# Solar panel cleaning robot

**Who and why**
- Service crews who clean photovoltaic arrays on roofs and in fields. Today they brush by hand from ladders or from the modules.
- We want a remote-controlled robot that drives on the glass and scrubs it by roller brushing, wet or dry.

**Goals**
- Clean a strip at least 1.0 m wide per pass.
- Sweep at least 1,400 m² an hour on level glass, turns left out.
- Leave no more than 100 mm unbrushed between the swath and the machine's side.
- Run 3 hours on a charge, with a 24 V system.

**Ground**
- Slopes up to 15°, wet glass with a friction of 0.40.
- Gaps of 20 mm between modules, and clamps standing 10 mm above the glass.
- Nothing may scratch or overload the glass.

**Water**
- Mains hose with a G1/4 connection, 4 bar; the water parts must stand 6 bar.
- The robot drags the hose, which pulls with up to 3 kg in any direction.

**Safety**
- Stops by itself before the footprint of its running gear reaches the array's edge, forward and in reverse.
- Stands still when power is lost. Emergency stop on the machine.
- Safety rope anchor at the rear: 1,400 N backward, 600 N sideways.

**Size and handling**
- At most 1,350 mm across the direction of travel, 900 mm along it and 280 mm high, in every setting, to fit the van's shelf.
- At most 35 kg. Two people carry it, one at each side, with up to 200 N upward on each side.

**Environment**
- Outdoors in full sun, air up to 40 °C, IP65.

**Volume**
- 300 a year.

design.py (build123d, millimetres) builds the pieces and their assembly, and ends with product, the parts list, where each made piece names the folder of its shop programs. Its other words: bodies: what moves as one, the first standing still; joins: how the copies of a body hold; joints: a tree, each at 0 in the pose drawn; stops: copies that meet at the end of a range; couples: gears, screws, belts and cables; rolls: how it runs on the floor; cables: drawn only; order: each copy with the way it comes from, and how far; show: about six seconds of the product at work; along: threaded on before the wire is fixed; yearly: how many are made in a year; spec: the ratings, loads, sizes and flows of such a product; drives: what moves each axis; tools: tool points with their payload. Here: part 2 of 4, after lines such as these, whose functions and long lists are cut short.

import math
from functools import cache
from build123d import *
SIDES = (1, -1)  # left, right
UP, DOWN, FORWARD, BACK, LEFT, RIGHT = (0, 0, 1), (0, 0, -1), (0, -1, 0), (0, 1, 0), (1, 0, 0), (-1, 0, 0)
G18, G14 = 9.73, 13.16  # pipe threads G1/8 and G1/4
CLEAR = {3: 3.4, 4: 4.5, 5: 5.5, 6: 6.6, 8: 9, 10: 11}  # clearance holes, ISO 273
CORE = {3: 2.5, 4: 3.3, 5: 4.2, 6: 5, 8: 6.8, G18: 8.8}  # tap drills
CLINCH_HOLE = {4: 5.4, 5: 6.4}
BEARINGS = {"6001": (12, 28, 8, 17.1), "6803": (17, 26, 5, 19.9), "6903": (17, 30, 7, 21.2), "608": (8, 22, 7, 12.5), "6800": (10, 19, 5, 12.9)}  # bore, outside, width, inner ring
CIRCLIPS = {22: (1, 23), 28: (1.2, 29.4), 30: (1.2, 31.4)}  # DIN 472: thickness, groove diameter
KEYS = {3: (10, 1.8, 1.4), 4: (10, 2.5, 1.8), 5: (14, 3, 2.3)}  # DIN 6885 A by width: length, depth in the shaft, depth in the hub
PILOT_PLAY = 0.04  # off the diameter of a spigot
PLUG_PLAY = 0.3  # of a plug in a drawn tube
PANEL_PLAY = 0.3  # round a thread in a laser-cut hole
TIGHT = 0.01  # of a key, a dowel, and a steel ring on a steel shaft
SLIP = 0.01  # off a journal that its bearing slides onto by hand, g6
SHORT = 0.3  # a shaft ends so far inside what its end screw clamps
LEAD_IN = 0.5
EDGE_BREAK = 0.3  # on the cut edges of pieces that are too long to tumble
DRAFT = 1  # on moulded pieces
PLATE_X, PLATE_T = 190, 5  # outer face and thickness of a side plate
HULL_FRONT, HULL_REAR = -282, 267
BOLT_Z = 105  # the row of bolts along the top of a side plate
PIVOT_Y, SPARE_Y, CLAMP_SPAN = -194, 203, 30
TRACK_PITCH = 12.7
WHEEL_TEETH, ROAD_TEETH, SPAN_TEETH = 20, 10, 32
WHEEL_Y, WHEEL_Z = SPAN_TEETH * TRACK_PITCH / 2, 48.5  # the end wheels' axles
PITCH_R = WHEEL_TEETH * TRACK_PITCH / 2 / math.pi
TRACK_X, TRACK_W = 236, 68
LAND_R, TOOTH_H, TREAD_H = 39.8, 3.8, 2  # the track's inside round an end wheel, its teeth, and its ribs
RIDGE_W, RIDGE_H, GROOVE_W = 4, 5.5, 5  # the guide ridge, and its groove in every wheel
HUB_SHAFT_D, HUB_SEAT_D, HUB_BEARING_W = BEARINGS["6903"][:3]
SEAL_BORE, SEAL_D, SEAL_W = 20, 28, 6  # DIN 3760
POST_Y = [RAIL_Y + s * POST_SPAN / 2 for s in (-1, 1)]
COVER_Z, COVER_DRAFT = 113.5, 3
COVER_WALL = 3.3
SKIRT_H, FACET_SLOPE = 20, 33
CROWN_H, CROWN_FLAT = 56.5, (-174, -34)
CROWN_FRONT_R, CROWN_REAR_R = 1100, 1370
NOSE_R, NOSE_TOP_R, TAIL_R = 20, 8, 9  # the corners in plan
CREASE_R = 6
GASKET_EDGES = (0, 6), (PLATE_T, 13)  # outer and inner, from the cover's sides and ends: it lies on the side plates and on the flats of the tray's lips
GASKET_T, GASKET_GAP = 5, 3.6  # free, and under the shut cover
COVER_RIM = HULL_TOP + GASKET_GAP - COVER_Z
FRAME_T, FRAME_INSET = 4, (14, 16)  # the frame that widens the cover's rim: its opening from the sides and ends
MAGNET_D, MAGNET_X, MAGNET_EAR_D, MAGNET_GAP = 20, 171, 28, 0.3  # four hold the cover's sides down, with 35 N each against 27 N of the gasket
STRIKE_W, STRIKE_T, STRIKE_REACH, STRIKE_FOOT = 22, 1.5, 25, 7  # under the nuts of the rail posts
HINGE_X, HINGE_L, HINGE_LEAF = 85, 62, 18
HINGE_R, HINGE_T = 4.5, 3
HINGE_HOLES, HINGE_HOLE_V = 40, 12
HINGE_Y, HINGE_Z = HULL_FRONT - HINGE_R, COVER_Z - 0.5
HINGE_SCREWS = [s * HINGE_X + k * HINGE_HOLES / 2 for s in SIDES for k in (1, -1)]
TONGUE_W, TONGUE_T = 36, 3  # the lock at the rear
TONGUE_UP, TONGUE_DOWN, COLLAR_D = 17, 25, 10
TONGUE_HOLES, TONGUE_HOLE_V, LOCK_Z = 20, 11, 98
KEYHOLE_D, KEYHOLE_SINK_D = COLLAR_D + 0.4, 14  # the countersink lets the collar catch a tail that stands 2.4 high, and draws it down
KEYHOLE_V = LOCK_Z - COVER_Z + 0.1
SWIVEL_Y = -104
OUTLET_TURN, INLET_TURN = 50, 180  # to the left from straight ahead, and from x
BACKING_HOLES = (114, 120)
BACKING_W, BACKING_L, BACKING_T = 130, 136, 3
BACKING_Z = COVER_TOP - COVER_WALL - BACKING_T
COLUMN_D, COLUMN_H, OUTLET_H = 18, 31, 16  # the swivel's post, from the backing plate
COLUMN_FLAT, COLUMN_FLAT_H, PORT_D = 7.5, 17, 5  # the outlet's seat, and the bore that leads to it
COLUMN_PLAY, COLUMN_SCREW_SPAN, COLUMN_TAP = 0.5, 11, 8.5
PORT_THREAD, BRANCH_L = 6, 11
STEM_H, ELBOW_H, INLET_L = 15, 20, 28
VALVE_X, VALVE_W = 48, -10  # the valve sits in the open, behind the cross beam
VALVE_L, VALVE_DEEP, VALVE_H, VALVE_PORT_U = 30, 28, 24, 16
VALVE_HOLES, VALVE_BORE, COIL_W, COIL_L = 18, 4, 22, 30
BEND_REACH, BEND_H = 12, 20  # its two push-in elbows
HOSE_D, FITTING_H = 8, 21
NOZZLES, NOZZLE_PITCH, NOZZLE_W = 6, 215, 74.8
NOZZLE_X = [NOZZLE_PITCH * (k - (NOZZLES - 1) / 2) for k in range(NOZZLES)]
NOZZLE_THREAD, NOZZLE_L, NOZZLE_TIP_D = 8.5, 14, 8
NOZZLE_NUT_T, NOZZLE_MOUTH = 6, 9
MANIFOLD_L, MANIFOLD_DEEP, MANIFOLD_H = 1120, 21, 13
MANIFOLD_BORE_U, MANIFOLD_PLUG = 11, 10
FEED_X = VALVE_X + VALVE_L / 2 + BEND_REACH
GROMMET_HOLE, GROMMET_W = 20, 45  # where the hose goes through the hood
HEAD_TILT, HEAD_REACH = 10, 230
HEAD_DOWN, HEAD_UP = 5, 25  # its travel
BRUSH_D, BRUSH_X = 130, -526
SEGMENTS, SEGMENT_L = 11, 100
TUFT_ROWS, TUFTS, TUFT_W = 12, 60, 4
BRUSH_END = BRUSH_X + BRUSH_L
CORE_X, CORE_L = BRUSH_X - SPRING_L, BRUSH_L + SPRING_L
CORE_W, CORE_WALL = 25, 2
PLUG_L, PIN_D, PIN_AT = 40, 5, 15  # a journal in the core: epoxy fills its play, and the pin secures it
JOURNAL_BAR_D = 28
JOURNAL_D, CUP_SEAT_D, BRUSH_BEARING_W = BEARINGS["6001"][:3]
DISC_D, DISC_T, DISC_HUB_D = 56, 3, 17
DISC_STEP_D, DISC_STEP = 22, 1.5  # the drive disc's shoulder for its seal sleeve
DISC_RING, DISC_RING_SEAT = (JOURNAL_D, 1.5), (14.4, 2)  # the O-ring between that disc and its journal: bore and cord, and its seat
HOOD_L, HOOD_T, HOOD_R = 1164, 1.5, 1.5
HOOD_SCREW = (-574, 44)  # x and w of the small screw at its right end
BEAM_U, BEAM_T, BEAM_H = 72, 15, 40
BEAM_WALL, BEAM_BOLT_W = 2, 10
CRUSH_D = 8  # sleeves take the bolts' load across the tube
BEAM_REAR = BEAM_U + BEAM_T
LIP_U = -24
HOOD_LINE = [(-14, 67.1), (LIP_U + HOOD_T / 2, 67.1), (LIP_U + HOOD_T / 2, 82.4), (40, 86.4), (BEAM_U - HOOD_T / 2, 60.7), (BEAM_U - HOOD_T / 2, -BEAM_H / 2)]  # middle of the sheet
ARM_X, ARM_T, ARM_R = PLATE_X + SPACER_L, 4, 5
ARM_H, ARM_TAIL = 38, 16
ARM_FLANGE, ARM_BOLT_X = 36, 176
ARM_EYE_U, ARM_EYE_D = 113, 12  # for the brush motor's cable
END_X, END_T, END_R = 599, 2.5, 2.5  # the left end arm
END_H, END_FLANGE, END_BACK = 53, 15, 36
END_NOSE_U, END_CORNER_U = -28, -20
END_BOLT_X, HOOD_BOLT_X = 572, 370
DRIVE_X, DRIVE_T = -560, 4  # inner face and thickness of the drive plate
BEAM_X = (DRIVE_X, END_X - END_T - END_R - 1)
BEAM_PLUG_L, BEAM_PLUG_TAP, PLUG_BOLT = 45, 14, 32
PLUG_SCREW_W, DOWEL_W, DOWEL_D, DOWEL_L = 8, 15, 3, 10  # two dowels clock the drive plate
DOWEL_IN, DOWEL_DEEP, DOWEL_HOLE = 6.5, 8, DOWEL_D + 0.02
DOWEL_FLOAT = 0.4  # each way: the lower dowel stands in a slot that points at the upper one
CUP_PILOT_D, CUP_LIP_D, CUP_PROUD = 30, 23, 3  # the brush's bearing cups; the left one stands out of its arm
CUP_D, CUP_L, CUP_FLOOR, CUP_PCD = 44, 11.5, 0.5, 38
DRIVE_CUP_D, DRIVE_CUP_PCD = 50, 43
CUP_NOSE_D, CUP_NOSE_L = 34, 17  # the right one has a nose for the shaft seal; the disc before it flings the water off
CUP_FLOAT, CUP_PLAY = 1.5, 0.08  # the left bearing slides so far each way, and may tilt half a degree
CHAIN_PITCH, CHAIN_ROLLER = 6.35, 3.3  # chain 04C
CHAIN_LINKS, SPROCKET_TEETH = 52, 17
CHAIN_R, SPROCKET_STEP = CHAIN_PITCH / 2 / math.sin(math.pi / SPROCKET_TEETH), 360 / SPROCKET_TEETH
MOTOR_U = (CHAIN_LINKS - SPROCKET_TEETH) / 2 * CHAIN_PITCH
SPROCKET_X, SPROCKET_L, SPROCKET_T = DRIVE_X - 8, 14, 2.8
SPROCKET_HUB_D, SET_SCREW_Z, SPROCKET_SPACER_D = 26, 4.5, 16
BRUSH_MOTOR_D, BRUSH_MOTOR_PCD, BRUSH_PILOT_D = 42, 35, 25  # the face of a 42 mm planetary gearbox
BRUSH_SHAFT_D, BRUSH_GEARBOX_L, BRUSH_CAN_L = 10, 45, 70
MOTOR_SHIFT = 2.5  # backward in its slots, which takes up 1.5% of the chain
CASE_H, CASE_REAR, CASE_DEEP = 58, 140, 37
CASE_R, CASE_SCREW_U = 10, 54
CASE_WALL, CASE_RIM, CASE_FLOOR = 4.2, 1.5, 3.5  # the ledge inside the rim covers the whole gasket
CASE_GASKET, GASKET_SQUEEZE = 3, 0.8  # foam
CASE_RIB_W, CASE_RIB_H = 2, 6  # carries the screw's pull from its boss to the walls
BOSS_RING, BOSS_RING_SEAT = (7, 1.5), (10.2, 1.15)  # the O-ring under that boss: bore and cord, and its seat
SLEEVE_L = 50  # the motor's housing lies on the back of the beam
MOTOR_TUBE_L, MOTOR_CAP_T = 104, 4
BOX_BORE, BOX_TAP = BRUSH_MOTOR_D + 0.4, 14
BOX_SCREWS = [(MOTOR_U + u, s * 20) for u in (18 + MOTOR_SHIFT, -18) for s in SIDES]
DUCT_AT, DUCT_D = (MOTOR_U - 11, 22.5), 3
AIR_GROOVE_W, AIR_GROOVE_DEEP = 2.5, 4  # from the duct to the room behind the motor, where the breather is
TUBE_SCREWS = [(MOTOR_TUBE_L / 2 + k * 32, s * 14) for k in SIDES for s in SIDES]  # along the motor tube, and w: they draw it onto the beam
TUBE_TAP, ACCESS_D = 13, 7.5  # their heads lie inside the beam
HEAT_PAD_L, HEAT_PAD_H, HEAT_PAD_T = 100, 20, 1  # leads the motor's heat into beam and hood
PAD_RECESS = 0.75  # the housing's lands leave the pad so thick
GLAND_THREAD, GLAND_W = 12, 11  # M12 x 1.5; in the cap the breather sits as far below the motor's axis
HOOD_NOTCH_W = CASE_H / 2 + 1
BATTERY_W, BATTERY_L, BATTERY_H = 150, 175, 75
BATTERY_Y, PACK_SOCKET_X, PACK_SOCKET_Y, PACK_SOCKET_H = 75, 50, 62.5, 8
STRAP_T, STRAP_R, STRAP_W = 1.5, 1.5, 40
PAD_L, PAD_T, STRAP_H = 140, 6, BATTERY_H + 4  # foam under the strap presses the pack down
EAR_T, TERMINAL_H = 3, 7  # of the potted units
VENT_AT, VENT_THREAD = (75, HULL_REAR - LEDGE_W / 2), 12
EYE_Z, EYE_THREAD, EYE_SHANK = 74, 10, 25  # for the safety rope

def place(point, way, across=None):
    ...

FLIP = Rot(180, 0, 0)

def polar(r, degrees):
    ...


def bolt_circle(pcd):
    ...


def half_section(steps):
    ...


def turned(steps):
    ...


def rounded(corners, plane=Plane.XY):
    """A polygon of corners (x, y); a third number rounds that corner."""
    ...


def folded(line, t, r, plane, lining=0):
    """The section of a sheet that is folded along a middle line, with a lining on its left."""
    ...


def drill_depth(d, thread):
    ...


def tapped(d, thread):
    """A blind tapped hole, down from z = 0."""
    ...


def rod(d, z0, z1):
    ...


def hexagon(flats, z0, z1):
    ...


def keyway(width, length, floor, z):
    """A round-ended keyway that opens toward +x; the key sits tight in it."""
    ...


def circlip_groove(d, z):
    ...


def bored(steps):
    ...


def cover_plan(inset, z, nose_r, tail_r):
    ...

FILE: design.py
@cache
def cover_body(wall=0, below=0):
    """The cover as a solid, wall inside its skin and reaching below z = 0: a skirt, sloping facets all round, and the crown."""
    lean, slope = math.tan(math.radians(COVER_DRAFT)), math.radians(FACET_SLOPE)
    skirt = lambda z: wall + z * lean
    facet = lambda z: SKIRT_H * lean + (z - SKIRT_H) / math.tan(slope) + wall / math.sin(slope)
    shoulder = SKIRT_H - (facet(SKIRT_H) - skirt(SKIRT_H)) / (1 / math.tan(slope) - lean)
    top = CROWN_H + 3 - wall / math.cos(slope)
    with BuildPart() as body:
        loft([cover_plan(skirt(z), z, NOSE_R - wall, TAIL_R - wall) for z in (-below, shoulder)] + [cover_plan(facet(top), top, NOSE_TOP_R, TAIL_R - wall)], ruled=True)
        with BuildSketch(Plane.YZ):
            with BuildLine():
                level = Line((CROWN_FLAT[0], CROWN_H - wall), (CROWN_FLAT[1], CROWN_H - wall))
                front = CenterArc((CROWN_FLAT[0], CROWN_H - CROWN_FRONT_R), CROWN_FRONT_R - wall, 90, 8)
                rear = CenterArc((CROWN_FLAT[1], CROWN_H - CROWN_REAR_R), CROWN_REAR_R - wall, 76, 14)
                Polyline(front @ 1, ((front @ 1).X, -50), ((rear @ 0).X, -50), rear @ 0)
            make_face()
        extrude(amount=2 * PLATE_X, both=True, mode=Mode.INTERSECT)
        crown = [f for f in body.faces() if f.normal_at().Z > 0.95]
        rim = [e for f in crown for e in f.edges() if sum(any(e.is_same(k) for k in g.edges()) for g in crown) == 1]
        fillet(rim + [e for e in body.edges() if all(abs(v.Z - shoulder) < 1e-4 for v in e.vertices())], CREASE_R - wall)
    return body.part


LEAF_PLACE = Pos(0, HINGE_Y, HINGE_Z) * Rot(-COVER_DRAFT, 0, 0)  # the upper leaves lean with the skirt
TONGUE_PLACE = Pos(0, HULL_REAR, COVER_Z) * Rot(COVER_DRAFT, 0, 0)
SKIRT_SCREWS = [LEAF_PLACE * place((x, HINGE_R, HINGE_HOLE_V), FORWARD) for x in HINGE_SCREWS] + [TONGUE_PLACE * place((s * TONGUE_HOLES / 2, 0, TONGUE_HOLE_V), BACK) for s in SIDES]
BACKING_SCREWS = [(a * BACKING_HOLES[0] / 2, b * BACKING_HOLES[1] / 2) for a in SIDES for b in SIDES]
POST_TURN = OUTLET_TURN - 90  # the post's x is its outlet
POST_PLACE = Pos(0, SWIVEL_Y, BACKING_Z + BACKING_T) * Rot(0, 0, POST_TURN)
COLUMN_SCREWS = [(0, s * COLUMN_SCREW_SPAN / 2) for s in SIDES]
MAGNET_AT = [(s * MAGNET_X, y) for s in SIDES for y in POST_Y]


def make_cover():
    with BuildPart() as cover:
        add(cover_body(0, -COVER_RIM))
        add(cover_body(COVER_WALL, 1), mode=Mode.SUBTRACT)
        with Locations(*[(x, SWIVEL_Y + y, CROWN_H) for x, y in BACKING_SCREWS], *[Pos(0, 0, -COVER_Z) * p for p in SKIRT_SCREWS]):
            Hole(CLEAR[4] / 2, 2 * COVER_WALL)
        with Locations((0, SWIVEL_Y, CROWN_H)):
            Hole((COLUMN_D + COLUMN_PLAY) / 2, 2 * COVER_WALL)  # sealed round the post with sealant
    return cover.part


def rim_outline(from_side, from_end, nose_r, tail_r):
    x, front, rear = PLATE_X - from_side, HULL_FRONT + from_end, HULL_REAR - from_end
    return rounded([(-x, front, nose_r), (x, front, nose_r), (x, rear, tail_r), (-x, rear, tail_r)])


def make_rim_frame():
    """Bonded into the skirt, flush with its edge: it stiffens the cover, and stays over the gasket as the cover grows in the sun."""
    inset = COVER_WALL + (COVER_RIM + FRAME_T) * math.tan(math.radians(COVER_DRAFT))
    with BuildSketch() as opening:
        add(rim_outline(*FRAME_INSET, 10, 10))
        with Locations(*MAGNET_AT):
            Circle(MAGNET_EAR_D / 2, mode=Mode.SUBTRACT)
    with BuildPart() as frame:
        with BuildSketch():
            add(rim_outline(inset, inset, NOSE_R - COVER_WALL, TAIL_R - COVER_WALL))
            add(opening.sketch, mode=Mode.SUBTRACT)
            with Locations(*MAGNET_AT):
                Circle(MAGNET_D / 2 + 0.05, mode=Mode.SUBTRACT)
        extrude(amount=FRAME_T)
    return frame.part


STRIKE_TOP = COVER_Z + COVER_RIM - BOLT_Z - MAGNET_GAP
STRIKE_LINE = [(STRIKE_T / 2, -STRIKE_FOOT), (STRIKE_T / 2, STRIKE_TOP - STRIKE_T / 2), (STRIKE_REACH, STRIKE_TOP - STRIKE_T / 2)]


def make_magnet_strike():
    """x points inward from the side plate, z up from the bolt."""
    with BuildPart() as strike:
        extrude(folded(STRIKE_LINE, STRIKE_T, STRIKE_T, Plane.XZ), STRIKE_W / 2, both=True)
        with Locations(place((0, 0, 0), RIGHT)):
            Hole(CLEAR[6] / 2, 2 * STRIKE_T)
    return strike.part


def make_backing_plate():
    with BuildPart() as plate:
        with BuildSketch():
            RectangleRounded(BACKING_W, BACKING_L, 8)
            with Locations(*BACKING_SCREWS):
                Circle(CLINCH_HOLE[4] / 2, mode=Mode.SUBTRACT)
            with Locations(Rot(0, 0, POST_TURN)):
                with Locations(*COLUMN_SCREWS):
                    Circle(CLEAR[4] / 2, mode=Mode.SUBTRACT)
        extrude(amount=BACKING_T)
    return plate.part


def make_cover_tongue():
    """The thumb screw's collar sits in the keyhole; backed off seven turns, its shank passes the slot."""
    with BuildPart() as tongue:
        with BuildSketch():
            with Locations((0, (TONGUE_UP - TONGUE_DOWN) / 2)):
                RectangleRounded(TONGUE_W, TONGUE_UP + TONGUE_DOWN, 4)
            with Locations(*[(s * TONGUE_HOLES / 2, TONGUE_HOLE_V) for s in SIDES]):
                Circle(CLEAR[4] / 2, mode=Mode.SUBTRACT)
            with Locations((0, KEYHOLE_V)):
                Circle(KEYHOLE_D / 2, mode=Mode.SUBTRACT)
                Rectangle(6, TONGUE_DOWN, align=(Align.CENTER, Align.MAX), mode=Mode.SUBTRACT)
        extrude(amount=TONGUE_T)
        with Locations((0, KEYHOLE_V, TONGUE_T)):
            CounterSinkHole(KEYHOLE_D / 2, KEYHOLE_SINK_D / 2, counter_sink_angle=90)
    return tongue.part


COLUMN = [(0, COLUMN_H), (COLUMN_D, COLUMN_H, 1), (COLUMN_D, 0), (0, 0)]
PORT_TAP, OUTLET_DEEP = PORT_THREAD + 1, COLUMN_FLAT + PORT_D / 2


def make_swivel_post():
    """A tee with a blind foot: the water comes down from the rotary union and leaves at the side, above the cover."""
    with BuildPart() as post:
        revolve(half_section(COLUMN), Axis.Z)
        with Locations((COLUMN_FLAT, 0, OUTLET_H)):
            Box(COLUMN_D, COLUMN_D, COLUMN_FLAT_H, align=(Align.MIN, Align.CENTER, Align.CENTER), mode=Mode.SUBTRACT)
        with Locations((0, 0, COLUMN_H)):
            Hole(G18 / 2, PORT_TAP)
            Hole(CORE[G18] / 2, drill_depth(G18, PORT_TAP))
            Hole(PORT_D / 2, COLUMN_H - OUTLET_H)
        with Locations(place((COLUMN_FLAT, 0, OUTLET_H), LEFT)):
            Hole(G18 / 2, PORT_TAP)
            Hole(CORE[G18] / 2, OUTLET_DEEP)
        with Locations(*[Pos(x, y) * FLIP for x, y in COLUMN_SCREWS]):
            add(tapped(4, COLUMN_TAP), mode=Mode.SUBTRACT)
    return post.part


# ---------------------------------------------------------------- brush head

ARM_BOLTS, HOOD_BOLTS, END_BOLTS, PLUG_BOLTS = [[(x, s * BEAM_BOLT_W) for x in xs for s in SIDES] for xs in ((ARM_BOLT_X, -ARM_BOLT_X), (HOOD_BOLT_X, -HOOD_BOLT_X), [END_BOLT_X], [DRIVE_X + PLUG_BOLT])]
VALVE_BOLTS = [(VALVE_X + s * VALVE_HOLES / 2, VALVE_W) for s in SIDES]
HOUSING_BOLTS = [(DRIVE_X + SLEEVE_L + z, w) for z, w in TUBE_SCREWS]
SLEEVED_BOLTS = ARM_BOLTS + HOOD_BOLTS + END_BOLTS + VALVE_BOLTS
HOOD_HOLES = ([(*p, CLEAR[5]) for p in ARM_BOLTS + HOOD_BOLTS + VALVE_BOLTS + PLUG_BOLTS] + [(*p, CLINCH_HOLE[5]) for p in END_BOLTS]
              + [(FEED_X, GROMMET_W, GROMMET_HOLE), (*HOOD_SCREW, CLEAR[4])])  # in its back


def make_hood():
    with BuildPart() as hood:
        extrude(folded(HOOD_LINE, HOOD_T, HOOD_R, Plane.YZ), HOOD_L / 2, both=True)
        with Locations((DRIVE_X + 1, BEAM_U, HOOD_NOTCH_W)):  # the hood's end lies over the chain case
            Box(50, 10, 60, align=(Align.MAX, Align.CENTER, Align.MAX), mode=Mode.SUBTRACT)
        across = lambda edge: abs(edge.length - HOOD_T) < 1e-3
        cut_faces = hood.faces().filter_by(lambda face: any(map(across, face.edges())))
        chamfer([edge for edge in cut_faces.edges() if not across(edge)], EDGE_BREAK)
        with Locations(*[place((x, LIP_U, NOZZLE_W), FORWARD) for x in NOZZLE_X]):
            Hole(CLEAR[6] / 2, 2 * HOOD_T)
        for x, w, d in HOOD_HOLES:
            with Locations(place((x, BEAM_U, w), BACK)):
                Hole(d / 2, 2 * HOOD_T)
    return hood.part


def manifold_section():
    with BuildSketch() as section:
        with Locations((MANIFOLD_DEEP / 2, 0)):
            RectangleRounded(MANIFOLD_DEEP, MANIFOLD_H, 1.5)
        with Locations((MANIFOLD_BORE_U, 0)):
            Circle(CORE[8] / 2, mode=Mode.SUBTRACT)
    return section.sketch


def make_manifold():
    """y runs back from the face that lies on the hood's lip."""
    with BuildPart() as bar:
        extrude(Plane.YZ * manifold_section(), MANIFOLD_L / 2, both=True)
        with Locations(*[place((s * MANIFOLD_L / 2, MANIFOLD_BORE_U, 0), (s, 0, 0)) for s in SIDES]):
            Hole(4, MANIFOLD_PLUG)  # M8
        with Locations(*[place((x, 0, 0), FORWARD) for x in NOZZLE_X]):
            Hole(3, MANIFOLD_BORE_U)  # M6
        with Locations(place((FEED_X, MANIFOLD_DEEP, 0), BACK)):
            Hole(G18 / 2, PORT_THREAD + 2)
            Hole(CORE[G18] / 2, MANIFOLD_DEEP - MANIFOLD_BORE_U)
    return bar.part


CRUSH_HOLE = CRUSH_D + 0.1


def make_cross_beam():
    with BuildPart() as beam:
        with BuildSketch(Plane.YZ.offset(BEAM_X[0])):
            Rectangle(BEAM_T, BEAM_H)
            Rectangle(BEAM_T - 2 * BEAM_WALL, BEAM_H - 2 * BEAM_WALL, mode=Mode.SUBTRACT)
        extrude(amount=BEAM_X[1] - BEAM_X[0])
        for bolts, d in ((SLEEVED_BOLTS, CLEAR[5]), (HOUSING_BOLTS, CLEAR[4])):
            with Locations(*[place((x, 0, w), BACK) for x, w in bolts]):
                Hole(d / 2)
        for bolts, d in ((SLEEVED_BOLTS, CRUSH_HOLE), (PLUG_BOLTS, CLEAR[5]), (HOUSING_BOLTS, ACCESS_D)):
            with Locations(*[place((x, -BEAM_T / 2, w), FORWARD) for x, w in bolts]):
                Hole(d / 2, 2 * BEAM_WALL)
    return beam.part


BEAM_PLUG_T, BEAM_PLUG_H = BEAM_T - 2 * BEAM_WALL - PLUG_PLAY, BEAM_H - 2 * BEAM_WALL - PLUG_PLAY


def make_beam_plug():
    """x runs into the beam, z across its thickness."""
    with BuildPart() as plug:
        extrude(rounded([(0, -BEAM_PLUG_H / 2), (BEAM_PLUG_L, -BEAM_PLUG_H / 2, 3), (BEAM_PLUG_L, BEAM_PLUG_H / 2, 3), (0, BEAM_PLUG_H / 2)]), BEAM_PLUG_T / 2, both=True)
        with Locations(*[(PLUG_BOLT, s * BEAM_BOLT_W) for s in SIDES]):
            Hole(2.5)  # M5
        with Locations(*[place((0, s * PLUG_SCREW_W, 0), RIGHT) for s in SIDES]):
            add(tapped(5, BEAM_PLUG_TAP), mode=Mode.SUBTRACT)
        with Locations(*[place((0, s * DOWEL_W, 0), RIGHT) for s in SIDES]):
            Hole((DOWEL_D - TIGHT) / 2, DOWEL_DEEP)
    return plug.part


ARM_LINE = [(BEAM_REAR + ARM_T + ARM_R + 1, ARM_T / 2), (BEAM_REAR + ARM_T / 2, ARM_T / 2), (BEAM_REAR + ARM_T / 2, ARM_T - ARM_FLANGE)]
ARM_SLOT = HEAD_TILT + HEAD_DOWN - math.degrees((CLEAR[6] - 6) / 2 / CLAMP_SPAN)  # half its angle: the bolt meets the slot's ends


def arm_face():
    """The head arm's flat side, x being u."""
    front, rear = BEAM_REAR + ARM_T + ARM_R, HEAD_REACH + ARM_TAIL
    with BuildSketch() as face:
        add(rounded([(front, -ARM_H / 2), (rear - 12, -ARM_H / 2, 4), (rear, -7, 4), (rear, 7, 4), (rear - 12, ARM_H / 2, 4), (front, ARM_H / 2)]))
        with Locations((HEAD_REACH, 0)):
            Circle(CLEAR[6] / 2, mode=Mode.SUBTRACT)
        with Locations((ARM_EYE_U, 0)):
            Circle(ARM_EYE_D / 2, mode=Mode.SUBTRACT)
        with BuildLine(mode=Mode.PRIVATE):
            sweep_line = CenterArc((HEAD_REACH, 0), CLAMP_SPAN, 180 - ARM_SLOT, 2 * ARM_SLOT)
        SlotArc(sweep_line, CLEAR[6], mode=Mode.SUBTRACT)
    return face.sketch


def make_head_arm():
    """The same piece on both sides: the flange points inward. It is anodised, since paint would creep under the bolts that clamp it."""
    with BuildPart() as arm:
        extrude(arm_face(), ARM_T, dir=UP)
        extrude(folded(ARM_LINE, ARM_T, ARM_R, Plane.XZ), ARM_H / 2, both=True)
        with Locations(*[place((BEAM_REAR, s * BEAM_BOLT_W, ARM_BOLT_X - ARM_X), RIGHT) for s in SIDES]):
            Hole(CLEAR[5] / 2, 2 * ARM_T)
    return arm.part


CUP_STUDS, DRIVE_CUP_STUDS = bolt_circle(CUP_PCD), bolt_circle(DRIVE_CUP_PCD)
END_WEB_W, END_WEB_U = END_H / 2 - END_T - END_R, BEAM_REAR - END_R  # where the bends begin
END_FLANGE_U, END_BACK_H = END_WEB_U - 1, BEAM_H


def end_arm_web():
    with BuildSketch() as web:
        with BuildLine():
            Polyline((END_CORNER_U, END_WEB_W), (END_WEB_U, END_WEB_W), (END_WEB_U, -END_WEB_W), (END_CORNER_U, -END_WEB_W))
            ThreePointArc((END_CORNER_U, -END_WEB_W), (END_NOSE_U, 0), (END_CORNER_U, END_WEB_W))
        make_face()
        Circle((CUP_PILOT_D + 0.2) / 2, mode=Mode.SUBTRACT)
        with Locations(*CUP_STUDS):
            Circle(1.5, mode=Mode.SUBTRACT)
    return web.sketch


def make_end_arm():
    """A channel, its outer face on z = 0, with a flange behind the beam; it goes on after the roller, which lines it up, and is bolted from behind."""
    half = END_T / 2
    with BuildPart() as arm:
        extrude(end_arm_web(), END_T, dir=DOWN)
        for s in SIDES:
            line = [(s * (END_WEB_W - 1), -half), (s * (END_H / 2 - half), -half), (s * (END_H / 2 - half), -END_FLANGE)]
            extrude(folded(line, END_T, END_R, Plane.YZ.offset(END_CORNER_U)), END_FLANGE_U - END_CORNER_U, dir=LEFT)
        extrude(folded([(END_WEB_U - 1, -half), (BEAM_REAR + half, -half), (BEAM_REAR + half, -END_BACK)], END_T, END_R, Plane.XZ), END_BACK_H / 2, both=True)
        with Locations(*[place((BEAM_REAR, s * BEAM_BOLT_W, END_BOLT_X - END_X), LEFT) for s in SIDES]):
            Hole(CLEAR[5] / 2, 2 * END_T)
    return arm.part


def cup_flange(d, pilot_l):
    return [(d, CUP_L, LEAD_IN), (d, 0, LEAD_IN), (CUP_PILOT_D, 0), (CUP_PILOT_D, -pilot_l, LEAD_IN), (CUP_LIP_D, -pilot_l)]


def cup_bore(d, mouth):
    return [(d + 2 * LEAD_IN, mouth), (d, mouth - LEAD_IN), (d, CUP_FLOOR), (CUP_LIP_D, CUP_FLOOR)]


CUP_OUTSIDE = [(CUP_LIP_D, CUP_NOSE_L), (CUP_NOSE_D, CUP_NOSE_L, LEAD_IN), (CUP_NOSE_D, CUP_L), *cup_flange(DRIVE_CUP_D, END_T)]
CUP_BORE = cup_bore(CUP_SEAT_D, CUP_NOSE_L)  # a 6001, its circlip, then the seal
CUP_CLIP_Z = CUP_FLOOR + BRUSH_BEARING_W


def make_bearing_cup():
    """Its flange is bedded on the drive plate in liquid gasket."""
    with BuildPart() as cup:
        revolve(half_section(CUP_OUTSIDE), Axis.Z)
        revolve(bored(CUP_BORE), Axis.Z, mode=Mode.SUBTRACT)
        revolve(circlip_groove(CUP_SEAT_D, CUP_CLIP_Z), Axis.Z, mode=Mode.SUBTRACT)
        with Locations(*DRIVE_CUP_STUDS):
            Hole(CLEAR[3] / 2)
    return cup.part


FLOATING_OUTSIDE = [(CUP_LIP_D, CUP_L), *cup_flange(CUP_D, END_T + CUP_PROUD)]
FLOATING_BORE = cup_bore(CUP_SEAT_D + CUP_PLAY, CUP_L)
IDLE_BEARING_Z = CUP_FLOOR + CUP_FLOAT


def make_floating_cup():
    with BuildPart() as cup:
        revolve(half_section(FLOATING_OUTSIDE), Axis.Z)
        revolve(bored(FLOATING_BORE), Axis.Z, mode=Mode.SUBTRACT)
        with Locations(*CUP_STUDS):
            Hole(CLEAR[3] / 2)
    return cup.part


def make_brush_core():
    with BuildPart() as tube:
        Box(CORE_W, CORE_W, CORE_L)
        Box(CORE_W - 2 * CORE_WALL, CORE_W - 2 * CORE_WALL, CORE_L, mode=Mode.SUBTRACT)
        with Locations(*[place((0, 0, s * (CORE_L / 2 - PIN_AT)), LEFT) for s in SIDES]):
            Hole(PIN_D / 2)
    return tube.part


PLUG_W = CORE_W - 2 * CORE_WALL - PLUG_PLAY
IDLE_HUB_L = END_X - END_T - IDLE_BEARING_Z - BRUSH_BEARING_W - BRUSH_END  # from the core's ends to the bearings
DRIVE_HUB_L = CORE_X - DRIVE_X - CUP_CLIP_Z
IDLE_JOURNAL_L, IDLE_JOURNAL_TAP = IDLE_HUB_L + BRUSH_BEARING_W - SHORT, (8, 15)
DRIVE_JOURNAL_L, DRIVE_JOURNAL_TAP = CORE_X - SPROCKET_X + SPROCKET_L - SHORT, (5, 11)
JOURNAL_KEY_Z = CORE_X - SPROCKET_X + SPROCKET_L / 2
SPROCKET_SPACER_L = DRIVE_X + CUP_FLOOR - SPROCKET_X


def journal_outline(length):
    return [(0, length), (JOURNAL_D - SLIP, length, LEAD_IN), (JOURNAL_D - SLIP, 0), (JOURNAL_BAR_D, 0), (JOURNAL_BAR_D, -PLUG_L, 1), (0, -PLUG_L)]


def journal(length, tap, key_z=None):
    with BuildPart() as part:
        revolve(half_section(journal_outline(length)), Axis.Z)
        Box(PLUG_W, PLUG_W, 4 * length, mode=Mode.INTERSECT)  # the square that drives the core
        with Locations(place((0, 0, -PIN_AT), LEFT)):
            Hole(PIN_D / 2)
        with Locations((0, 0, length)):
            add(tapped(*tap), mode=Mode.SUBTRACT)
        if key_z:
            add(keyway(4, KEYS[4][0], JOURNAL_D / 2 - KEYS[4][1], key_z), mode=Mode.SUBTRACT)
    return part.part


def make_idle_journal():
    return journal(IDLE_JOURNAL_L, IDLE_JOURNAL_TAP)


def make_drive_journal():
    return journal(DRIVE_JOURNAL_L, DRIVE_JOURNAL_TAP, JOURNAL_KEY_Z)


SLIP_BORE = JOURNAL_D + 0.1
SLEEVE_SEAT_D, SLEEVE_SEAT_Z = HUB_SHAFT_D - PILOT_PLAY, DISC_T + DISC_STEP  # retaining compound holds and seals the sleeve
DISC_RIM = [(DISC_D, DISC_T, 1), (DISC_D, 0), (SLIP_BORE, 0)]
IDLE_DISC = [(SLIP_BORE, IDLE_HUB_L), (DISC_HUB_D, IDLE_HUB_L, LEAD_IN), (DISC_HUB_D, DISC_T), *DISC_RIM]
DRIVE_DISC = [(SLIP_BORE, DRIVE_HUB_L), (SLEEVE_SEAT_D, DRIVE_HUB_L, LEAD_IN), (SLEEVE_SEAT_D, SLEEVE_SEAT_Z), (DISC_STEP_D, SLEEVE_SEAT_Z), (DISC_STEP_D, DISC_T), *DISC_RIM]
DISC_RING_BORE = [(DISC_RING_SEAT[0] + 0.6, 0), (DISC_RING_SEAT[0], LEAD_IN), DISC_RING_SEAT]


def make_idle_disc():
    with BuildPart() as disc:
        revolve(half_section(IDLE_DISC), Axis.Z)
    return disc.part


def make_drive_disc():
    with BuildPart() as disc:
        revolve(half_section(DRIVE_DISC), Axis.Z)
        revolve(bored(DISC_RING_BORE), Axis.Z, mode=Mode.SUBTRACT)
    return disc.part


SPROCKET_SPACER = [(SLIP_BORE, 0), (SPROCKET_SPACER_D, 0), (SPROCKET_SPACER_D, SPROCKET_SPACER_L, 0.3), (SLIP_BORE, SPROCKET_SPACER_L)]


def make_sprocket_spacer():
    with BuildPart() as spacer:
        revolve(half_section(SPROCKET_SPACER), Axis.Z)
    return spacer.part


def case_outline(inset=0, plane=Plane.XY):
    """x is u; the pieces of the drive end have their z toward the brush."""
    half, rear = CASE_H / 2 - inset, CASE_REAR - inset
    with BuildSketch(plane) as outline:
        Circle(half)
        add(rounded([(0, -half), (rear, -half, CASE_R - inset), (rear, half, CASE_R - inset), (0, half)]))
    return outline.sketch


BRUSH_MOTOR_SCREWS = [(MOTOR_U + u, w) for u, w in [polar(BRUSH_MOTOR_PCD / 2, a) for a in (0, 90, 180, 270)]]
BEAM_PLUG_U = BEAM_U + BEAM_WALL + BEAM_PLUG_T / 2
PLUG_SCREWS, DOWELS = [[(BEAM_PLUG_U, s * w) for s in SIDES] for w in (PLUG_SCREW_W, DOWEL_W)]
PLATE_INSET = CASE_RIM + 0.2


def dowel_slot():
    with BuildSketch() as slot:
        with Locations(DOWELS[1]):
            SlotCenterToCenter(2 * DOWEL_FLOAT, DOWEL_HOLE, rotation=90)
    return slot.sketch

def make_drive_plate():
    with BuildPart() as plate:
        with BuildSketch():
            add(case_outline(PLATE_INSET))
            for points, d in (([(0, 0)], CUP_PILOT_D + 0.2), (DRIVE_CUP_STUDS, 3), ([DUCT_AT], DUCT_D), (DOWELS[:1], DOWEL_HOLE), (BOX_SCREWS, CLEAR[4]), (PLUG_SCREWS, CLEAR[5]), ([(CASE_SCREW_U, 0)], CLINCH_HOLE[5])):
                with Locations(*points):
                    Circle(d / 2, mode=Mode.SUBTRACT)
            add(dowel_slot(), mode=Mode.SUBTRACT)
            with Locations((MOTOR_U + MOTOR_SHIFT / 2, 0)):  # the slots of the motor's pilot and four bolts
                SlotCenterToCenter(MOTOR_SHIFT, BRUSH_PILOT_D + PANEL_PLAY, mode=Mode.SUBTRACT)
                SlotCenterToCenter(MOTOR_SHIFT + BRUSH_MOTOR_PCD, CLEAR[4], mode=Mode.SUBTRACT)
                with GridLocations(1, BRUSH_MOTOR_PCD, 1, 2):
                    SlotCenterToCenter(MOTOR_SHIFT, CLEAR[4], mode=Mode.SUBTRACT)
        extrude(amount=-DRIVE_T)
    return plate.part


def make_case_gasket():
    with BuildPart() as gasket:
        extrude(case_outline(PLATE_INSET), CASE_GASKET, dir=DOWN)
        extrude(case_outline(CASE_WALL), CASE_GASKET, dir=DOWN, mode=Mode.SUBTRACT)
    return gasket.part


CASE_SCREW_SEAT, GASKET_SEAT = CASE_FLOOR - CASE_DEEP, GASKET_SQUEEZE - CASE_GASKET - DRIVE_T


def drafted(inset, top, bottom):
    """The case's outline between two depths, narrowing with the draft."""
    with BuildPart() as body:
        loft([case_outline(inset - z * math.tan(math.radians(DRAFT)), Plane.XY.offset(z)) for z in (top, bottom)], ruled=True)
    return body.part


def case_body():
    """The case as a solid, with the recess for its screw."""
    with BuildPart() as body:
        add(drafted(0, 0, -CASE_DEEP))
        fillet(body.edges().group_by(Axis.Z)[0], CASE_WALL)
        with Locations((CASE_SCREW_U, 0)):
            add(turned([(0, -CASE_DEEP), (9.8, -CASE_DEEP), (9.5, CASE_SCREW_SEAT), (0, CASE_SCREW_SEAT)]), mode=Mode.SUBTRACT)
    return body.part


def make_chain_case():
    with BuildPart() as hollow:
        add(drafted(CASE_WALL, -1, CASE_SCREW_SEAT))
        add(drafted(CASE_RIM, 0, GASKET_SEAT))  # the rim goes over the drive plate
        fillet(hollow.faces().filter_by(Plane.XY).sort_by(Axis.Z)[1].outer_wire().edges(), 0.4)
        with Locations((CASE_SCREW_U, 0)):  # the boss stops on the plate when the gasket is squeezed
            add(turned([(0, -CASE_DEEP), (14.2, -CASE_DEEP), (13, -DRIVE_T), (0, -DRIVE_T)]), mode=Mode.SUBTRACT)
        with BuildSketch(Plane.XZ):
            with Locations((CASE_SCREW_U, CASE_SCREW_SEAT)):
                Trapezoid(CASE_RIB_W, CASE_RIB_H, 90 - DRAFT, align=(Align.CENTER, Align.MIN))
        extrude(amount=CASE_H / 2, both=True, mode=Mode.SUBTRACT)
        fillet(hollow.edges().filter_by_position(Axis.Z, -CASE_DEEP, CASE_SCREW_SEAT + CASE_RIB_H + 1), 0.8)
        seat_d, seat_z = BOSS_RING_SEAT[0], -DRIVE_T - BOSS_RING_SEAT[1]
        with Locations((CASE_SCREW_U, 0)):
            add(turned([(0, -CASE_DEEP), (CLEAR[5] - 0.1, -CASE_DEEP), (CLEAR[5] + 0.6, seat_z), (seat_d, seat_z, 0.2), (seat_d + 0.3, 0), (0, 0)]))
    with BuildPart() as case:
        add(case_body())
        add(hollow.part, mode=Mode.SUBTRACT)
    return case.part


def box_outline(front=BEAM_REAR):
    half = CASE_H / 2
    return rounded([(front, -half, 5), (CASE_REAR, -half, CASE_R), (CASE_REAR, half, CASE_R), (front, half, 5)])


def box_bore():
    with BuildSketch() as bore:
        with Locations((MOTOR_U + MOTOR_SHIFT / 2, 0)):
            SlotCenterToCenter(MOTOR_SHIFT, BOX_BORE)
    return bore.sketch


def box_section():
    """The profile that houses and cools the brush motor, with a screw port in each corner; its ends are faced, for liquid gasket.
    It gives off 0.45 W/K itself and 0.9 through pad, beam and hood: the rated loss of 50 W takes the can to under 80 C on a roof of 40 C."""
    with BuildSketch() as section:
        add(box_outline())
        add(box_bore(), mode=Mode.SUBTRACT)
        with Locations((BEAM_REAR, 0)):
            Rectangle(2 * PAD_RECESS, HEAT_PAD_H + 1, mode=Mode.SUBTRACT)
        with Locations(*BOX_SCREWS):
            Circle(CORE[4] / 2, mode=Mode.SUBTRACT)
        with Locations(DUCT_AT):
            Circle(DUCT_D / 2, mode=Mode.SUBTRACT)
    return section.sketch


def make_motor_bedding():
    """Heat-conducting putty, spread on motor and gearbox before the housing is pushed over them; it stays soft, and gives way when the motor is shifted."""
    with BuildPart() as putty:
        extrude(box_bore(), BRUSH_GEARBOX_L + BRUSH_CAN_L, dir=UP)
        with Locations((MOTOR_U, 0)):
            Hole(BRUSH_MOTOR_D / 2)
    return putty.part


def make_gearbox_sleeve():
    with BuildPart() as sleeve:
        extrude(box_section(), SLEEVE_L, dir=UP)
        with Locations(*BOX_SCREWS):
            Hole(CLEAR[4] / 2)
    return sleeve.part


def make_motor_tube():
    with BuildPart() as tube:
        extrude(box_section(), MOTOR_TUBE_L, dir=UP)
        with Locations(*[(u, w, z) for u, w in BOX_SCREWS for z in (0, MOTOR_TUBE_L)]):
            Hole(2, BOX_TAP)  # M4
        with Locations(*[place((BEAM_REAR, w, z), RIGHT) for z, w in TUBE_SCREWS]):
            Hole(2, TUBE_TAP)  # M4
        with Locations((*DUCT_AT, MOTOR_TUBE_L)):  # under the cap; the liquid gasket stays clear of it
            Box(AIR_GROOVE_W, DUCT_AT[1], 2 * AIR_GROOVE_DEEP, align=(Align.CENTER, Align.MAX, Align.CENTER), mode=Mode.SUBTRACT)
    return tube.part


def make_motor_cap():
    with BuildPart() as cap:
        extrude(box_outline(BEAM_REAR + PAD_RECESS), MOTOR_CAP_T, dir=UP)
        for w, d in ((GLAND_W, GLAND_THREAD), (-GLAND_W, VENT_THREAD)):
            with Locations((MOTOR_U, w)):
                Hole((d + PANEL_PLAY) / 2)
        with Locations(*BOX_SCREWS):
            Hole(CLEAR[4] / 2)
    return cap.part


# ---------------------------------------------------------------- standard parts

def socketed(outline, key, top, deep):
    with BuildPart() as screw:
        revolve(half_section(outline), Axis.Z)
        with BuildSketch(Plane.XY.offset(top)):
            RegularPolygon(key / 2, 6, major_radius=False)
        extrude(amount=-deep, mode=Mode.SUBTRACT)
    return screw.part


def shank(d, length):
    return [(0, -length), (d, -length, min(0.12 * d, 0.6)), (d, 0)]


@cache
def make_cap_screw(d, length):
    head, key = {3: (5.5, 2.5), 4: (7, 3), 5: (8.5, 4), 6: (10, 5), 8: (13, 6)}[d]
    return socketed(shank(d, length) + [(head, 0), (head, d, d / 10), (0, d)], key, d, 0.55 * d)


@cache
def make_button_screw(d, length):
    head, key = {3: (5.7, 2), 4: (7.6, 2.5), 5: (9.5, 3), 6: (10.5, 4), 8: (14, 5)}[d]
    high = 0.55 * d
    return socketed(shank(d, length) + [(head, 0), (head, 0.15 * high), (0.9 * head, 0.4 * high), (0.72 * head, 0.75 * high), (1.2 * key, high), (0, high)], key, high, 0.6 * high)


@cache
def make_set_screw(d, length):
    return socketed(shank(d, length) + [(0, 0)], d / 2, 0, 0.39 * d)


@cache
def make_hex_bolt(d, length, flats, high):
    with BuildPart() as bolt:
        revolve(half_section(shank(d, length) + [(0, 0)]), Axis.Z)
        add(hexagon(flats, 0, high))
    return bolt.part


@cache
def make_nut(d, flats, high, collar=0):
    with BuildPart() as nut:
        add(hexagon(flats, 0, high))
        if collar:
            revolve(half_section([(0, high), (0.94 * flats, high), (0.8 * flats, high + collar), (0, high + collar)]), Axis.Z)
        Hole(d / 2)
    return nut.part


def make_lock_nut(d):
    return make_nut(d, *{3: (5.5, 2.4, 1.6), 4: (7, 3.2, 1.8), 5: (8, 4.7, 1.5), 6: (10, 5.2, 1.8), 10: (16, 8.4, 3)}[d])


@cache
def make_ring(bore, outside, high):
    with BuildPart() as ring:
        revolve(half_section([(bore, 0), (outside, 0), (outside, high), (bore, high)]), Axis.Z)
    return ring.part


@cache
def make_clinch_nut(d):
    body = {4: 7.9, 5: 8.7}[d]
    with BuildPart() as nut:
        revolve(half_section([(d, -0.9), (CLINCH_HOLE[d], -0.9), (CLINCH_HOLE[d], 0), (body, 0), (body, 2), (d, 2)]), Axis.Z)
    return nut.part


@cache
def make_stud(d, length):
    with BuildPart() as stud:
        revolve(half_section([(0, 0), (d, 0), (d, length, 0.12 * d), (0, length)]), Axis.Z)
    return stud.part


@cache
def make_inner_ring(name):
    bore, outside, wide, ring = BEARINGS[name]
    with BuildPart() as inner:
        revolve(half_section([(bore, 0, 0.3), (ring, 0), (ring, wide), (bore, wide, 0.3)]), Axis.Z)
    return inner.part


@cache
def make_outer_ring(name):
    bore, outside, wide, ring = BEARINGS[name]
    race = (ring + 3 * outside) / 4
    with BuildPart() as outer:
        revolve(half_section([(ring + 0.6, 0.3), (race, 0.3), (race, 0), (outside, 0, 0.3), (outside, wide, 0.3), (race, wide), (race, wide - 0.3), (ring + 0.6, wide - 0.3)]), Axis.Z)
    return outer.part


@cache
def make_circlip(d):
    t, groove = CIRCLIPS[d]
    s = -1 if groove > d else 1  # into the bore, or out from the shaft
    with BuildPart() as clip:
        with BuildSketch():
            Circle(max(groove, groove + s * 4.8) / 2)
            Circle(min(groove, groove + s * 4.8) / 2, mode=Mode.SUBTRACT)
            with Locations((groove / 2, 0)):
                Rectangle(groove / 2, 4, mode=Mode.SUBTRACT)
            with Locations(*[polar(groove / 2 + s * 1.5, a) for a in (22, -22)]):
                Circle(0.6, mode=Mode.SUBTRACT)
        extrude(amount=t)
    return clip.part


@cache
def make_key(width, length):
    with BuildPart() as key:
        with BuildSketch(Plane.YZ):
            SlotOverall(length, width, rotation=90)
        extrude(amount=width)
    return key.part


def make_spring_pin():
    with BuildPart() as pin:
        Cylinder(PIN_D / 2, CORE_W - 1)
        Hole(PIN_D / 2 - 1)
        Box(PIN_D, 0.6, CORE_W, align=(Align.MIN, Align.CENTER, Align.CENTER), mode=Mode.SUBTRACT)
    return pin.part


def make_shaft_seal():
    """Its open side and main lip, at the top, face the water; grease lies between the two lips."""
    with BuildPart() as seal:
        revolve(half_section([(SEAL_D, SEAL_W, 0.4), (SEAL_D, 0, 0.4), (SEAL_BORE + 1.5, 0), (SEAL_BORE, 0.4), (SEAL_BORE + 1.5, 1.5), (SEAL_BORE, SEAL_W - 1.6), (SEAL_BORE + 2, SEAL_W - 0.4),
                              (SEAL_BORE + 3.4, SEAL_W - 1.6), (SEAL_BORE + 3.4, 1.8), (SEAL_D - 2.4, 1.8), (SEAL_D - 2.4, SEAL_W)]), Axis.Z)
    return seal.part


def make_o_ring(bore, cord):
    with BuildPart() as ring:
        Torus((bore + cord) / 2, cord / 2)
    return ring.part


def make_threaded_rod(d, length):
    return turned(shank(d, length) + [(0, 0)])


def make_grommet(hole, bore, outside, panel):
    with BuildPart() as grommet:
        face, top = panel / 2, panel / 2 + 2
        revolve(half_section([(bore, -top, 0.7), (outside, -top, 0.7), (outside, -face), (hole, -face), (hole, face), (outside, face), (outside, top, 0.7), (bore, top, 0.7)]), Axis.Z)
    return grommet.part


def make_thumb_screw():
    with BuildPart() as screw:
        revolve(half_section(shank(5, 10) + [(COLLAR_D, 0, 0.4), (COLLAR_D, 7.5), (20, 7.5, 0.6), (20, 11.5, 0.6), (0, 11.5)]), Axis.Z)
    return screw.part


def make_eye_bolt():
    with BuildPart() as eye:
        revolve(half_section(shank(EYE_THREAD, EYE_SHANK) + [(25, 0), (25, 4), (18, 8), (0, 8)]), Axis.Z)
        with Locations(Location((0, 0, 22.6), (90, 0, 0))):
            Torus(17.5, 5)
    return eye.part


def make_flange_nut():
    with BuildPart() as nut:
        revolve(half_section([(0, 0), (14.2, 0), (14.2, 1.1), (9, 2.2), (0, 2.2)]), Axis.Z)
        add(hexagon(10, 1, NOZZLE_NUT_T))
        Hole(3)
    return nut.part


def make_breather():
    with BuildPart() as vent:
        revolve(half_section([(0, -8), (VENT_THREAD, -8, 0.6), (VENT_THREAD, 0), (16, 0), (16, 7.5, 1), (0, 7.5)]), Axis.Z)
        add(hexagon(17, 0, 3.5))
        Hole(3.5, 6)  # ends at the membrane
    return vent.part


def make_gland():
    with BuildPart() as gland:
        revolve(half_section([(0, -8), (12, -8), (12, 5.5), (16.7, 5.5), (16.7, 16), (15.9, 17), (12, 22), (0, 22)]), Axis.Z)
        add(hexagon(15, 0, 3.5))
        Hole(3)
    return gland.part


# ---------------------------------------------------------------- bought units

def on_track(s, r):
    """The point r from the wheels' axes, s along the pitch line from under the front wheel."""
    run, wrap = 2 * WHEEL_Y, math.pi * PITCH_R
    laps, s = divmod(s, run + wrap)
    turn = max(s - run, 0) / PITCH_R
    x, y = min(s, run) - WHEEL_Y + r * math.sin(turn), -r * math.cos(turn)
    return (-x, -y) if laps % 2 else (x, y)


def make_track():
    teeth, tip, root = 2 * SPAN_TEETH + WHEEL_TEETH, LAND_R - TOOTH_H, WHEEL_Z - TREAD_H
    with BuildPart() as track:
        with BuildSketch():
            Polygon(*[on_track(k * TRACK_PITCH / 2 + s, r) for k in range(2 * teeth) for s, r in ((-1.9, root), (-1.4, WHEEL_Z), (1.4, WHEEL_Z), (1.9, root))], align=None)
            Polygon(*[on_track(k * TRACK_PITCH + s, r) for k in range(teeth) for s, r in ((-3, LAND_R), (-1.9, tip), (1.9, tip), (3, LAND_R))], align=None, mode=Mode.SUBTRACT)
        extrude(amount=TRACK_W / 2, both=True)
        with BuildSketch():
            SlotCenterToCenter(2 * WHEEL_Y, 2 * LAND_R + 2)
            SlotCenterToCenter(2 * WHEEL_Y, 2 * (LAND_R - RIDGE_H), mode=Mode.SUBTRACT)
        extrude(amount=RIDGE_W / 2, both=True)
    return track.part


def make_brush_segment():
    """Tufts of 0.2 mm nylon in staggered rows on a hub with a square bore; each tuft is drawn as one blade."""
    step, row = 360 / TUFTS, SEGMENT_L / TUFT_ROWS
    with BuildPart() as segment:
        add(rod(DISC_D - 6, 0, SEGMENT_L))
        for k in range(TUFT_ROWS):
            with BuildSketch(Plane.XY.offset((k + 0.5) * row - TUFT_W / 2)):
                Polygon(*[polar(r, step * (n + k % 2 / 2 + a)) for n in range(TUFTS) for r, a in ((BRUSH_D / 2, -0.3), (BRUSH_D / 2, 0.3), (DISC_D / 2, 0.5))], align=None)
            extrude(amount=TUFT_W)
        Box(CORE_W + 0.2, CORE_W + 0.2, 3 * SEGMENT_L, mode=Mode.SUBTRACT)
    return segment.part


def make_gearbox(d, length, pilot, shaft, holes, thread):
    with BuildPart() as gearbox:
        revolve(half_section([(0, -length), (d, -length, 0.5), (d, 0, 0.5), (pilot - PILOT_PLAY, 0), (pilot - PILOT_PLAY, 2, 0.4), (shaft + 0.1, 2), (shaft + 0.1, -12), (0, -12)]), Axis.Z)
        with Locations(*holes):
            Hole(thread / 2, 10)
    return gearbox.part


def make_can(d, length):
    with BuildPart() as can:
        revolve(half_section([(0, -length), (d, -length, 1.5), (d, 0), (0, 0)]), Axis.Z)
    return can.part


def make_output_shaft(d, length, key, key_l, key_z):
    with BuildPart() as shaft:
        revolve(half_section([(0, -11.9), (d - 0.02, -11.9), (d - 0.02, length, LEAD_IN), (0, length)]), Axis.Z)
        add(keyway(key, key_l, d / 2 - KEYS[key][1], key_z), mode=Mode.SUBTRACT)
    return shaft.part


def make_sprocket(bore, key):
    """Its hub's face is on z = 0; a gap and the keyway point along x."""
    with BuildPart() as sprocket:
        with BuildSketch(Plane.XY.offset(SPROCKET_L - SPROCKET_T)):
            Circle(CHAIN_R + 1.6)
            with PolarLocations(CHAIN_R, SPROCKET_TEETH):
                Circle(CHAIN_ROLLER / 2 + 0.05, mode=Mode.SUBTRACT)
                Polygon((-0.6, -1.55), (2.5, -3.1), (2.5, 3.1), (-0.6, 1.55), align=None, mode=Mode.SUBTRACT)
        extrude(amount=SPROCKET_T)
        add(rod(SPROCKET_HUB_D, 0, SPROCKET_L))
        Hole(bore / 2)
        Box(bore / 2 + KEYS[key][2], key, SPROCKET_L, align=(Align.MIN, Align.CENTER, Align.MIN), mode=Mode.SUBTRACT)
        with Locations(place((0, SPROCKET_HUB_D / 2, SET_SCREW_Z), BACK)):
            Hole(2, SPROCKET_HUB_D / 2)
    return sprocket.part


def chain_pins():
    run, pins = MOTOR_U / CHAIN_PITCH, []
    for k in range(CHAIN_LINKS):
        lap, s = divmod(k, CHAIN_LINKS / 2)
        x, y = polar(CHAIN_R, 90 - max(s - run, 0) * SPROCKET_STEP)
        x += min(s, run) * CHAIN_PITCH
        pins.append(Vector(MOTOR_U - x, -y) if lap else Vector(x, y))
    return pins


def make_chain():
    pins = chain_pins()
    links = [Location((p + q) / 2, (0, 0, math.degrees(math.atan2(q.Y - p.Y, q.X - p.X)))) for p, q in zip(pins, pins[1:] + pins[:1])]
    with BuildPart() as chain:
        for first, z, high in ((0, 1.55, 6), (0, -2.4, 6), (1, 2.4, 5.2), (1, -3.25, 5.2)):
            with BuildSketch(Plane.XY.offset(z)):
                with Locations(*links[first::2]):
                    SlotCenterToCenter(CHAIN_PITCH, high)
            extrude(amount=0.85)
        with Locations(*pins):
            Cylinder(CHAIN_ROLLER / 2, 3.1)
    return chain.part


def make_hinge_leaf(fixed):
    """About the x axis. The fixed leaf hangs down, and has the outer knuckles and the stop."""
    s, knuckle = -1 if fixed else 1, HINGE_L / 2
    with BuildPart() as leaf:
        with BuildSketch(Plane.XZ.offset(-HINGE_R)):
            add(rounded([(-HINGE_L / 2, 0), (HINGE_L / 2, 0), (HINGE_L / 2, s * HINGE_LEAF, 4), (-HINGE_L / 2, s * HINGE_LEAF, 4)]))
            with Locations(*[(k * HINGE_HOLES / 2, s * HINGE_HOLE_V) for k in SIDES]):
                Circle(CLEAR[4] / 2, mode=Mode.SUBTRACT)
        extrude(amount=HINGE_T)
        with Locations(Rot(0, 90, 0)):
            if fixed:
                Cylinder(HINGE_R, HINGE_L)
            else:
                Cylinder(HINGE_R + 0.2, HINGE_L, mode=Mode.SUBTRACT)
        if fixed:
            with Locations((0, 0, HINGE_R - HINGE_T)):
                Box(HINGE_L, HINGE_R + 3, 4, align=(Align.CENTER, Align.MAX, Align.MAX))
            Box(knuckle + 0.2, 4 * HINGE_R, 2 * HINGE_R + 0.4, mode=Mode.SUBTRACT)
            Cylinder(2, HINGE_L, rotation=(0, 90, 0))
        else:
            Cylinder(HINGE_R, knuckle, rotation=(0, 90, 0))
            with Locations((0, HINGE_R, 0)):
                Box(knuckle, HINGE_T, 2 * HINGE_R, align=(Align.CENTER, Align.MAX, Align.MIN))
            Cylinder(2.03, HINGE_L, rotation=(0, 90, 0), mode=Mode.SUBTRACT)
    return leaf.part


def make_cover_gasket():
    with BuildPart() as gasket:
        for (from_side, from_end), mode in zip(GASKET_EDGES, (Mode.ADD, Mode.SUBTRACT)):
            extrude(rim_outline(from_side, from_end, NOSE_R - from_side, TAIL_R - from_side), GASKET_T, dir=UP, mode=mode)
    return gasket.part


def make_union_stem():
    with BuildPart() as stem:
        revolve(half_section([(0, -PORT_THREAD), (G18, -PORT_THREAD, 0.5), (G18, 0), (14, 0), (14, 5.5), (16, 5.5, 0.5), (16, 10), (15, 10), (15, 12), (16, 12), (16, STEM_H, 0.5), (0, STEM_H)]), Axis.Z)
        add(hexagon(15, 0, 5))
        add(rod(8.06, 3, STEM_H), mode=Mode.SUBTRACT)
        Hole(2.5)
    return stem.part


def make_union_elbow():
    """Its inlet, G1/4 male, points along x."""
    with BuildPart() as elbow:
        add(rod(8, 3.05, STEM_H + 1))
        add(hexagon(17, STEM_H + 0.1, STEM_H + ELBOW_H))
        add(rod(5, 0, STEM_H + ELBOW_H / 2 + 2), mode=Mode.SUBTRACT)
        with Locations(place((0, 0, STEM_H + ELBOW_H / 2), LEFT)):
            add(rod(G14, 5, INLET_L))
            add(rod(15, 5, 14))
            add(rod(7, 0, INLET_L), mode=Mode.SUBTRACT)
    return elbow.part


def make_push_in_fitting():
    with BuildPart() as fitting:
        revolve(half_section([(0, -PORT_THREAD), (G18, -PORT_THREAD, 0.5), (G18, 0), (13.6, 0), (13.6, FITTING_H - 2.5, 0.8), (10, FITTING_H - 2.5), (10, FITTING_H - 1), (13, FITTING_H - 1), (13, FITTING_H), (0, FITTING_H)]), Axis.Z)
        add(hexagon(14, 0, 5))
        add(rod(HOSE_D, 3, FITTING_H), mode=Mode.SUBTRACT)
        Hole(3)
    return fitting.part


def make_branch():
    with BuildPart() as nipple:
        revolve(half_section([(0, -PORT_THREAD), (G18, -PORT_THREAD, 0.5), (G18, 0), (13.6, 0), (13.6, BRANCH_L, 0.5), (0, BRANCH_L)]), Axis.Z)
        add(hexagon(14, 0, 5))
        add(rod(G18, BRANCH_L - PORT_TAP, BRANCH_L), mode=Mode.SUBTRACT)
        Hole(3)
    return nipple.part


def make_push_in_elbow():
    """Its socket points along x."""
    with BuildPart() as elbow:
        revolve(half_section([(0, -PORT_THREAD), (G18, -PORT_THREAD, 0.5), (G18, 0), (10, 0), (10, BEND_REACH), (0, BEND_REACH)]), Axis.Z)
        add(hexagon(12, 0, 4.5))
        with Locations(place((0, 0, BEND_REACH), LEFT)):
            add(turned([(0, -6.5), (13.6, -6.5, 2), (13.6, BEND_H - 2.5, 0.8), (10, BEND_H - 2.5), (10, BEND_H - 1), (13, BEND_H - 1), (13, BEND_H), (0, BEND_H)]))
            add(turned([(0, -3.5), (6.5, -3.5), (6.5, 4), (HOSE_D, 4), (HOSE_D, BEND_H), (0, BEND_H)]), mode=Mode.SUBTRACT)
        add(rod(6, -PORT_THREAD, BEND_REACH), mode=Mode.SUBTRACT)
    return elbow.part


def make_nozzle():
    """The jet strikes a ramp, and leaves as a fan 45 degrees toward -y: it meets the glass 140 ahead of the brush's axis, 270 wide.
    It is turned by its flats until the fan lies along the brush; then its nut locks it and clamps the manifold to the lip."""
    neck = NOZZLE_NUT_T + 1.5
    with BuildPart() as nozzle:
        revolve(half_section([(0, -NOZZLE_THREAD), (6, -NOZZLE_THREAD, 0.5), (6, neck), (NOZZLE_TIP_D, neck), (NOZZLE_TIP_D, NOZZLE_L, 1), (0, NOZZLE_L)]), Axis.Z)
        Box(NOZZLE_TIP_D - 1, 2 * NOZZLE_TIP_D, 3 * NOZZLE_L, mode=Mode.INTERSECT)
        revolve(bored([(1.1, NOZZLE_MOUTH), (1.1, NOZZLE_MOUTH - 1), (3, NOZZLE_MOUTH - 2), (3, -NOZZLE_THREAD)]), Axis.Z, mode=Mode.SUBTRACT)
        with BuildSketch(Plane.YZ):
            with Locations((0.8, NOZZLE_MOUTH)):
                Polygon((0, 0), (0, 0.4), (-6, 6.4), (-6, 0), align=None)
        extrude(amount=NOZZLE_TIP_D, both=True, mode=Mode.SUBTRACT)
    return nozzle.part


def make_water_valve():
    """Its back is on y = 0, its ports lie along x. It is shut without current, and is drawn open."""
    with BuildPart() as valve:
        Box(VALVE_L, VALVE_DEEP, VALVE_H, align=(Align.CENTER, Align.MIN, Align.CENTER))
        with BuildSketch(Plane.XY.offset(VALVE_H / 2)):
            with Locations((0, VALVE_PORT_U)):
                RectangleRounded(COIL_W, COIL_W, 4)
        extrude(amount=COIL_L)
        with Locations(*[place((s * VALVE_L / 2, VALVE_PORT_U, 0), (s, 0, 0)) for s in SIDES]):
            Hole(G18 / 2, PORT_TAP + 1)
            Hole(VALVE_BORE / 2, VALVE_L / 2)
        with Locations(*[place((s * VALVE_HOLES / 2, 0, 0), FORWARD) for s in SIDES]):
            Hole(2.5, 10)  # M5
    return valve.part


def make_heat_pad():
    with BuildPart() as pad:
        Box(HEAT_PAD_L, HEAT_PAD_H, HEAT_PAD_T, align=(Align.CENTER, Align.CENTER, Align.MIN))
    return pad.part


def make_battery():
    with BuildPart() as pack:
        Box(BATTERY_W, BATTERY_L, BATTERY_H, align=(Align.CENTER, Align.CENTER, Align.MIN))
        fillet(pack.edges(), 4)
        with Locations(*[(s * PACK_SOCKET_X, PACK_SOCKET_Y, BATTERY_H) for s in SIDES]):  # keyed sockets: XT90 for the load, XT30 for charging
            Box(16, 9, PACK_SOCKET_H, align=(Align.CENTER, Align.CENTER, Align.MIN))
    return pack.part


def make_battery_pad():
    with BuildPart() as pad:
        Box(PAD_L, STRAP_W, PAD_T, align=(Align.CENTER, Align.CENTER, Align.MAX))
    return pad.part


def eared(width, holes, body, high):
    """A potted unit on a base with two ears along y."""
    with BuildPart() as unit:
        with BuildSketch():
            RectangleRounded(width, holes + 11, 3)
            with Locations((0, holes / 2), (0, -holes / 2)):
                Circle(CLEAR[4] / 2, mode=Mode.SUBTRACT)
        extrude(amount=EAR_T)
        with BuildSketch(Plane.XY.offset(EAR_T)):
            RectangleRounded(width, body, 3)
        extrude(amount=high - EAR_T)
    return unit.part
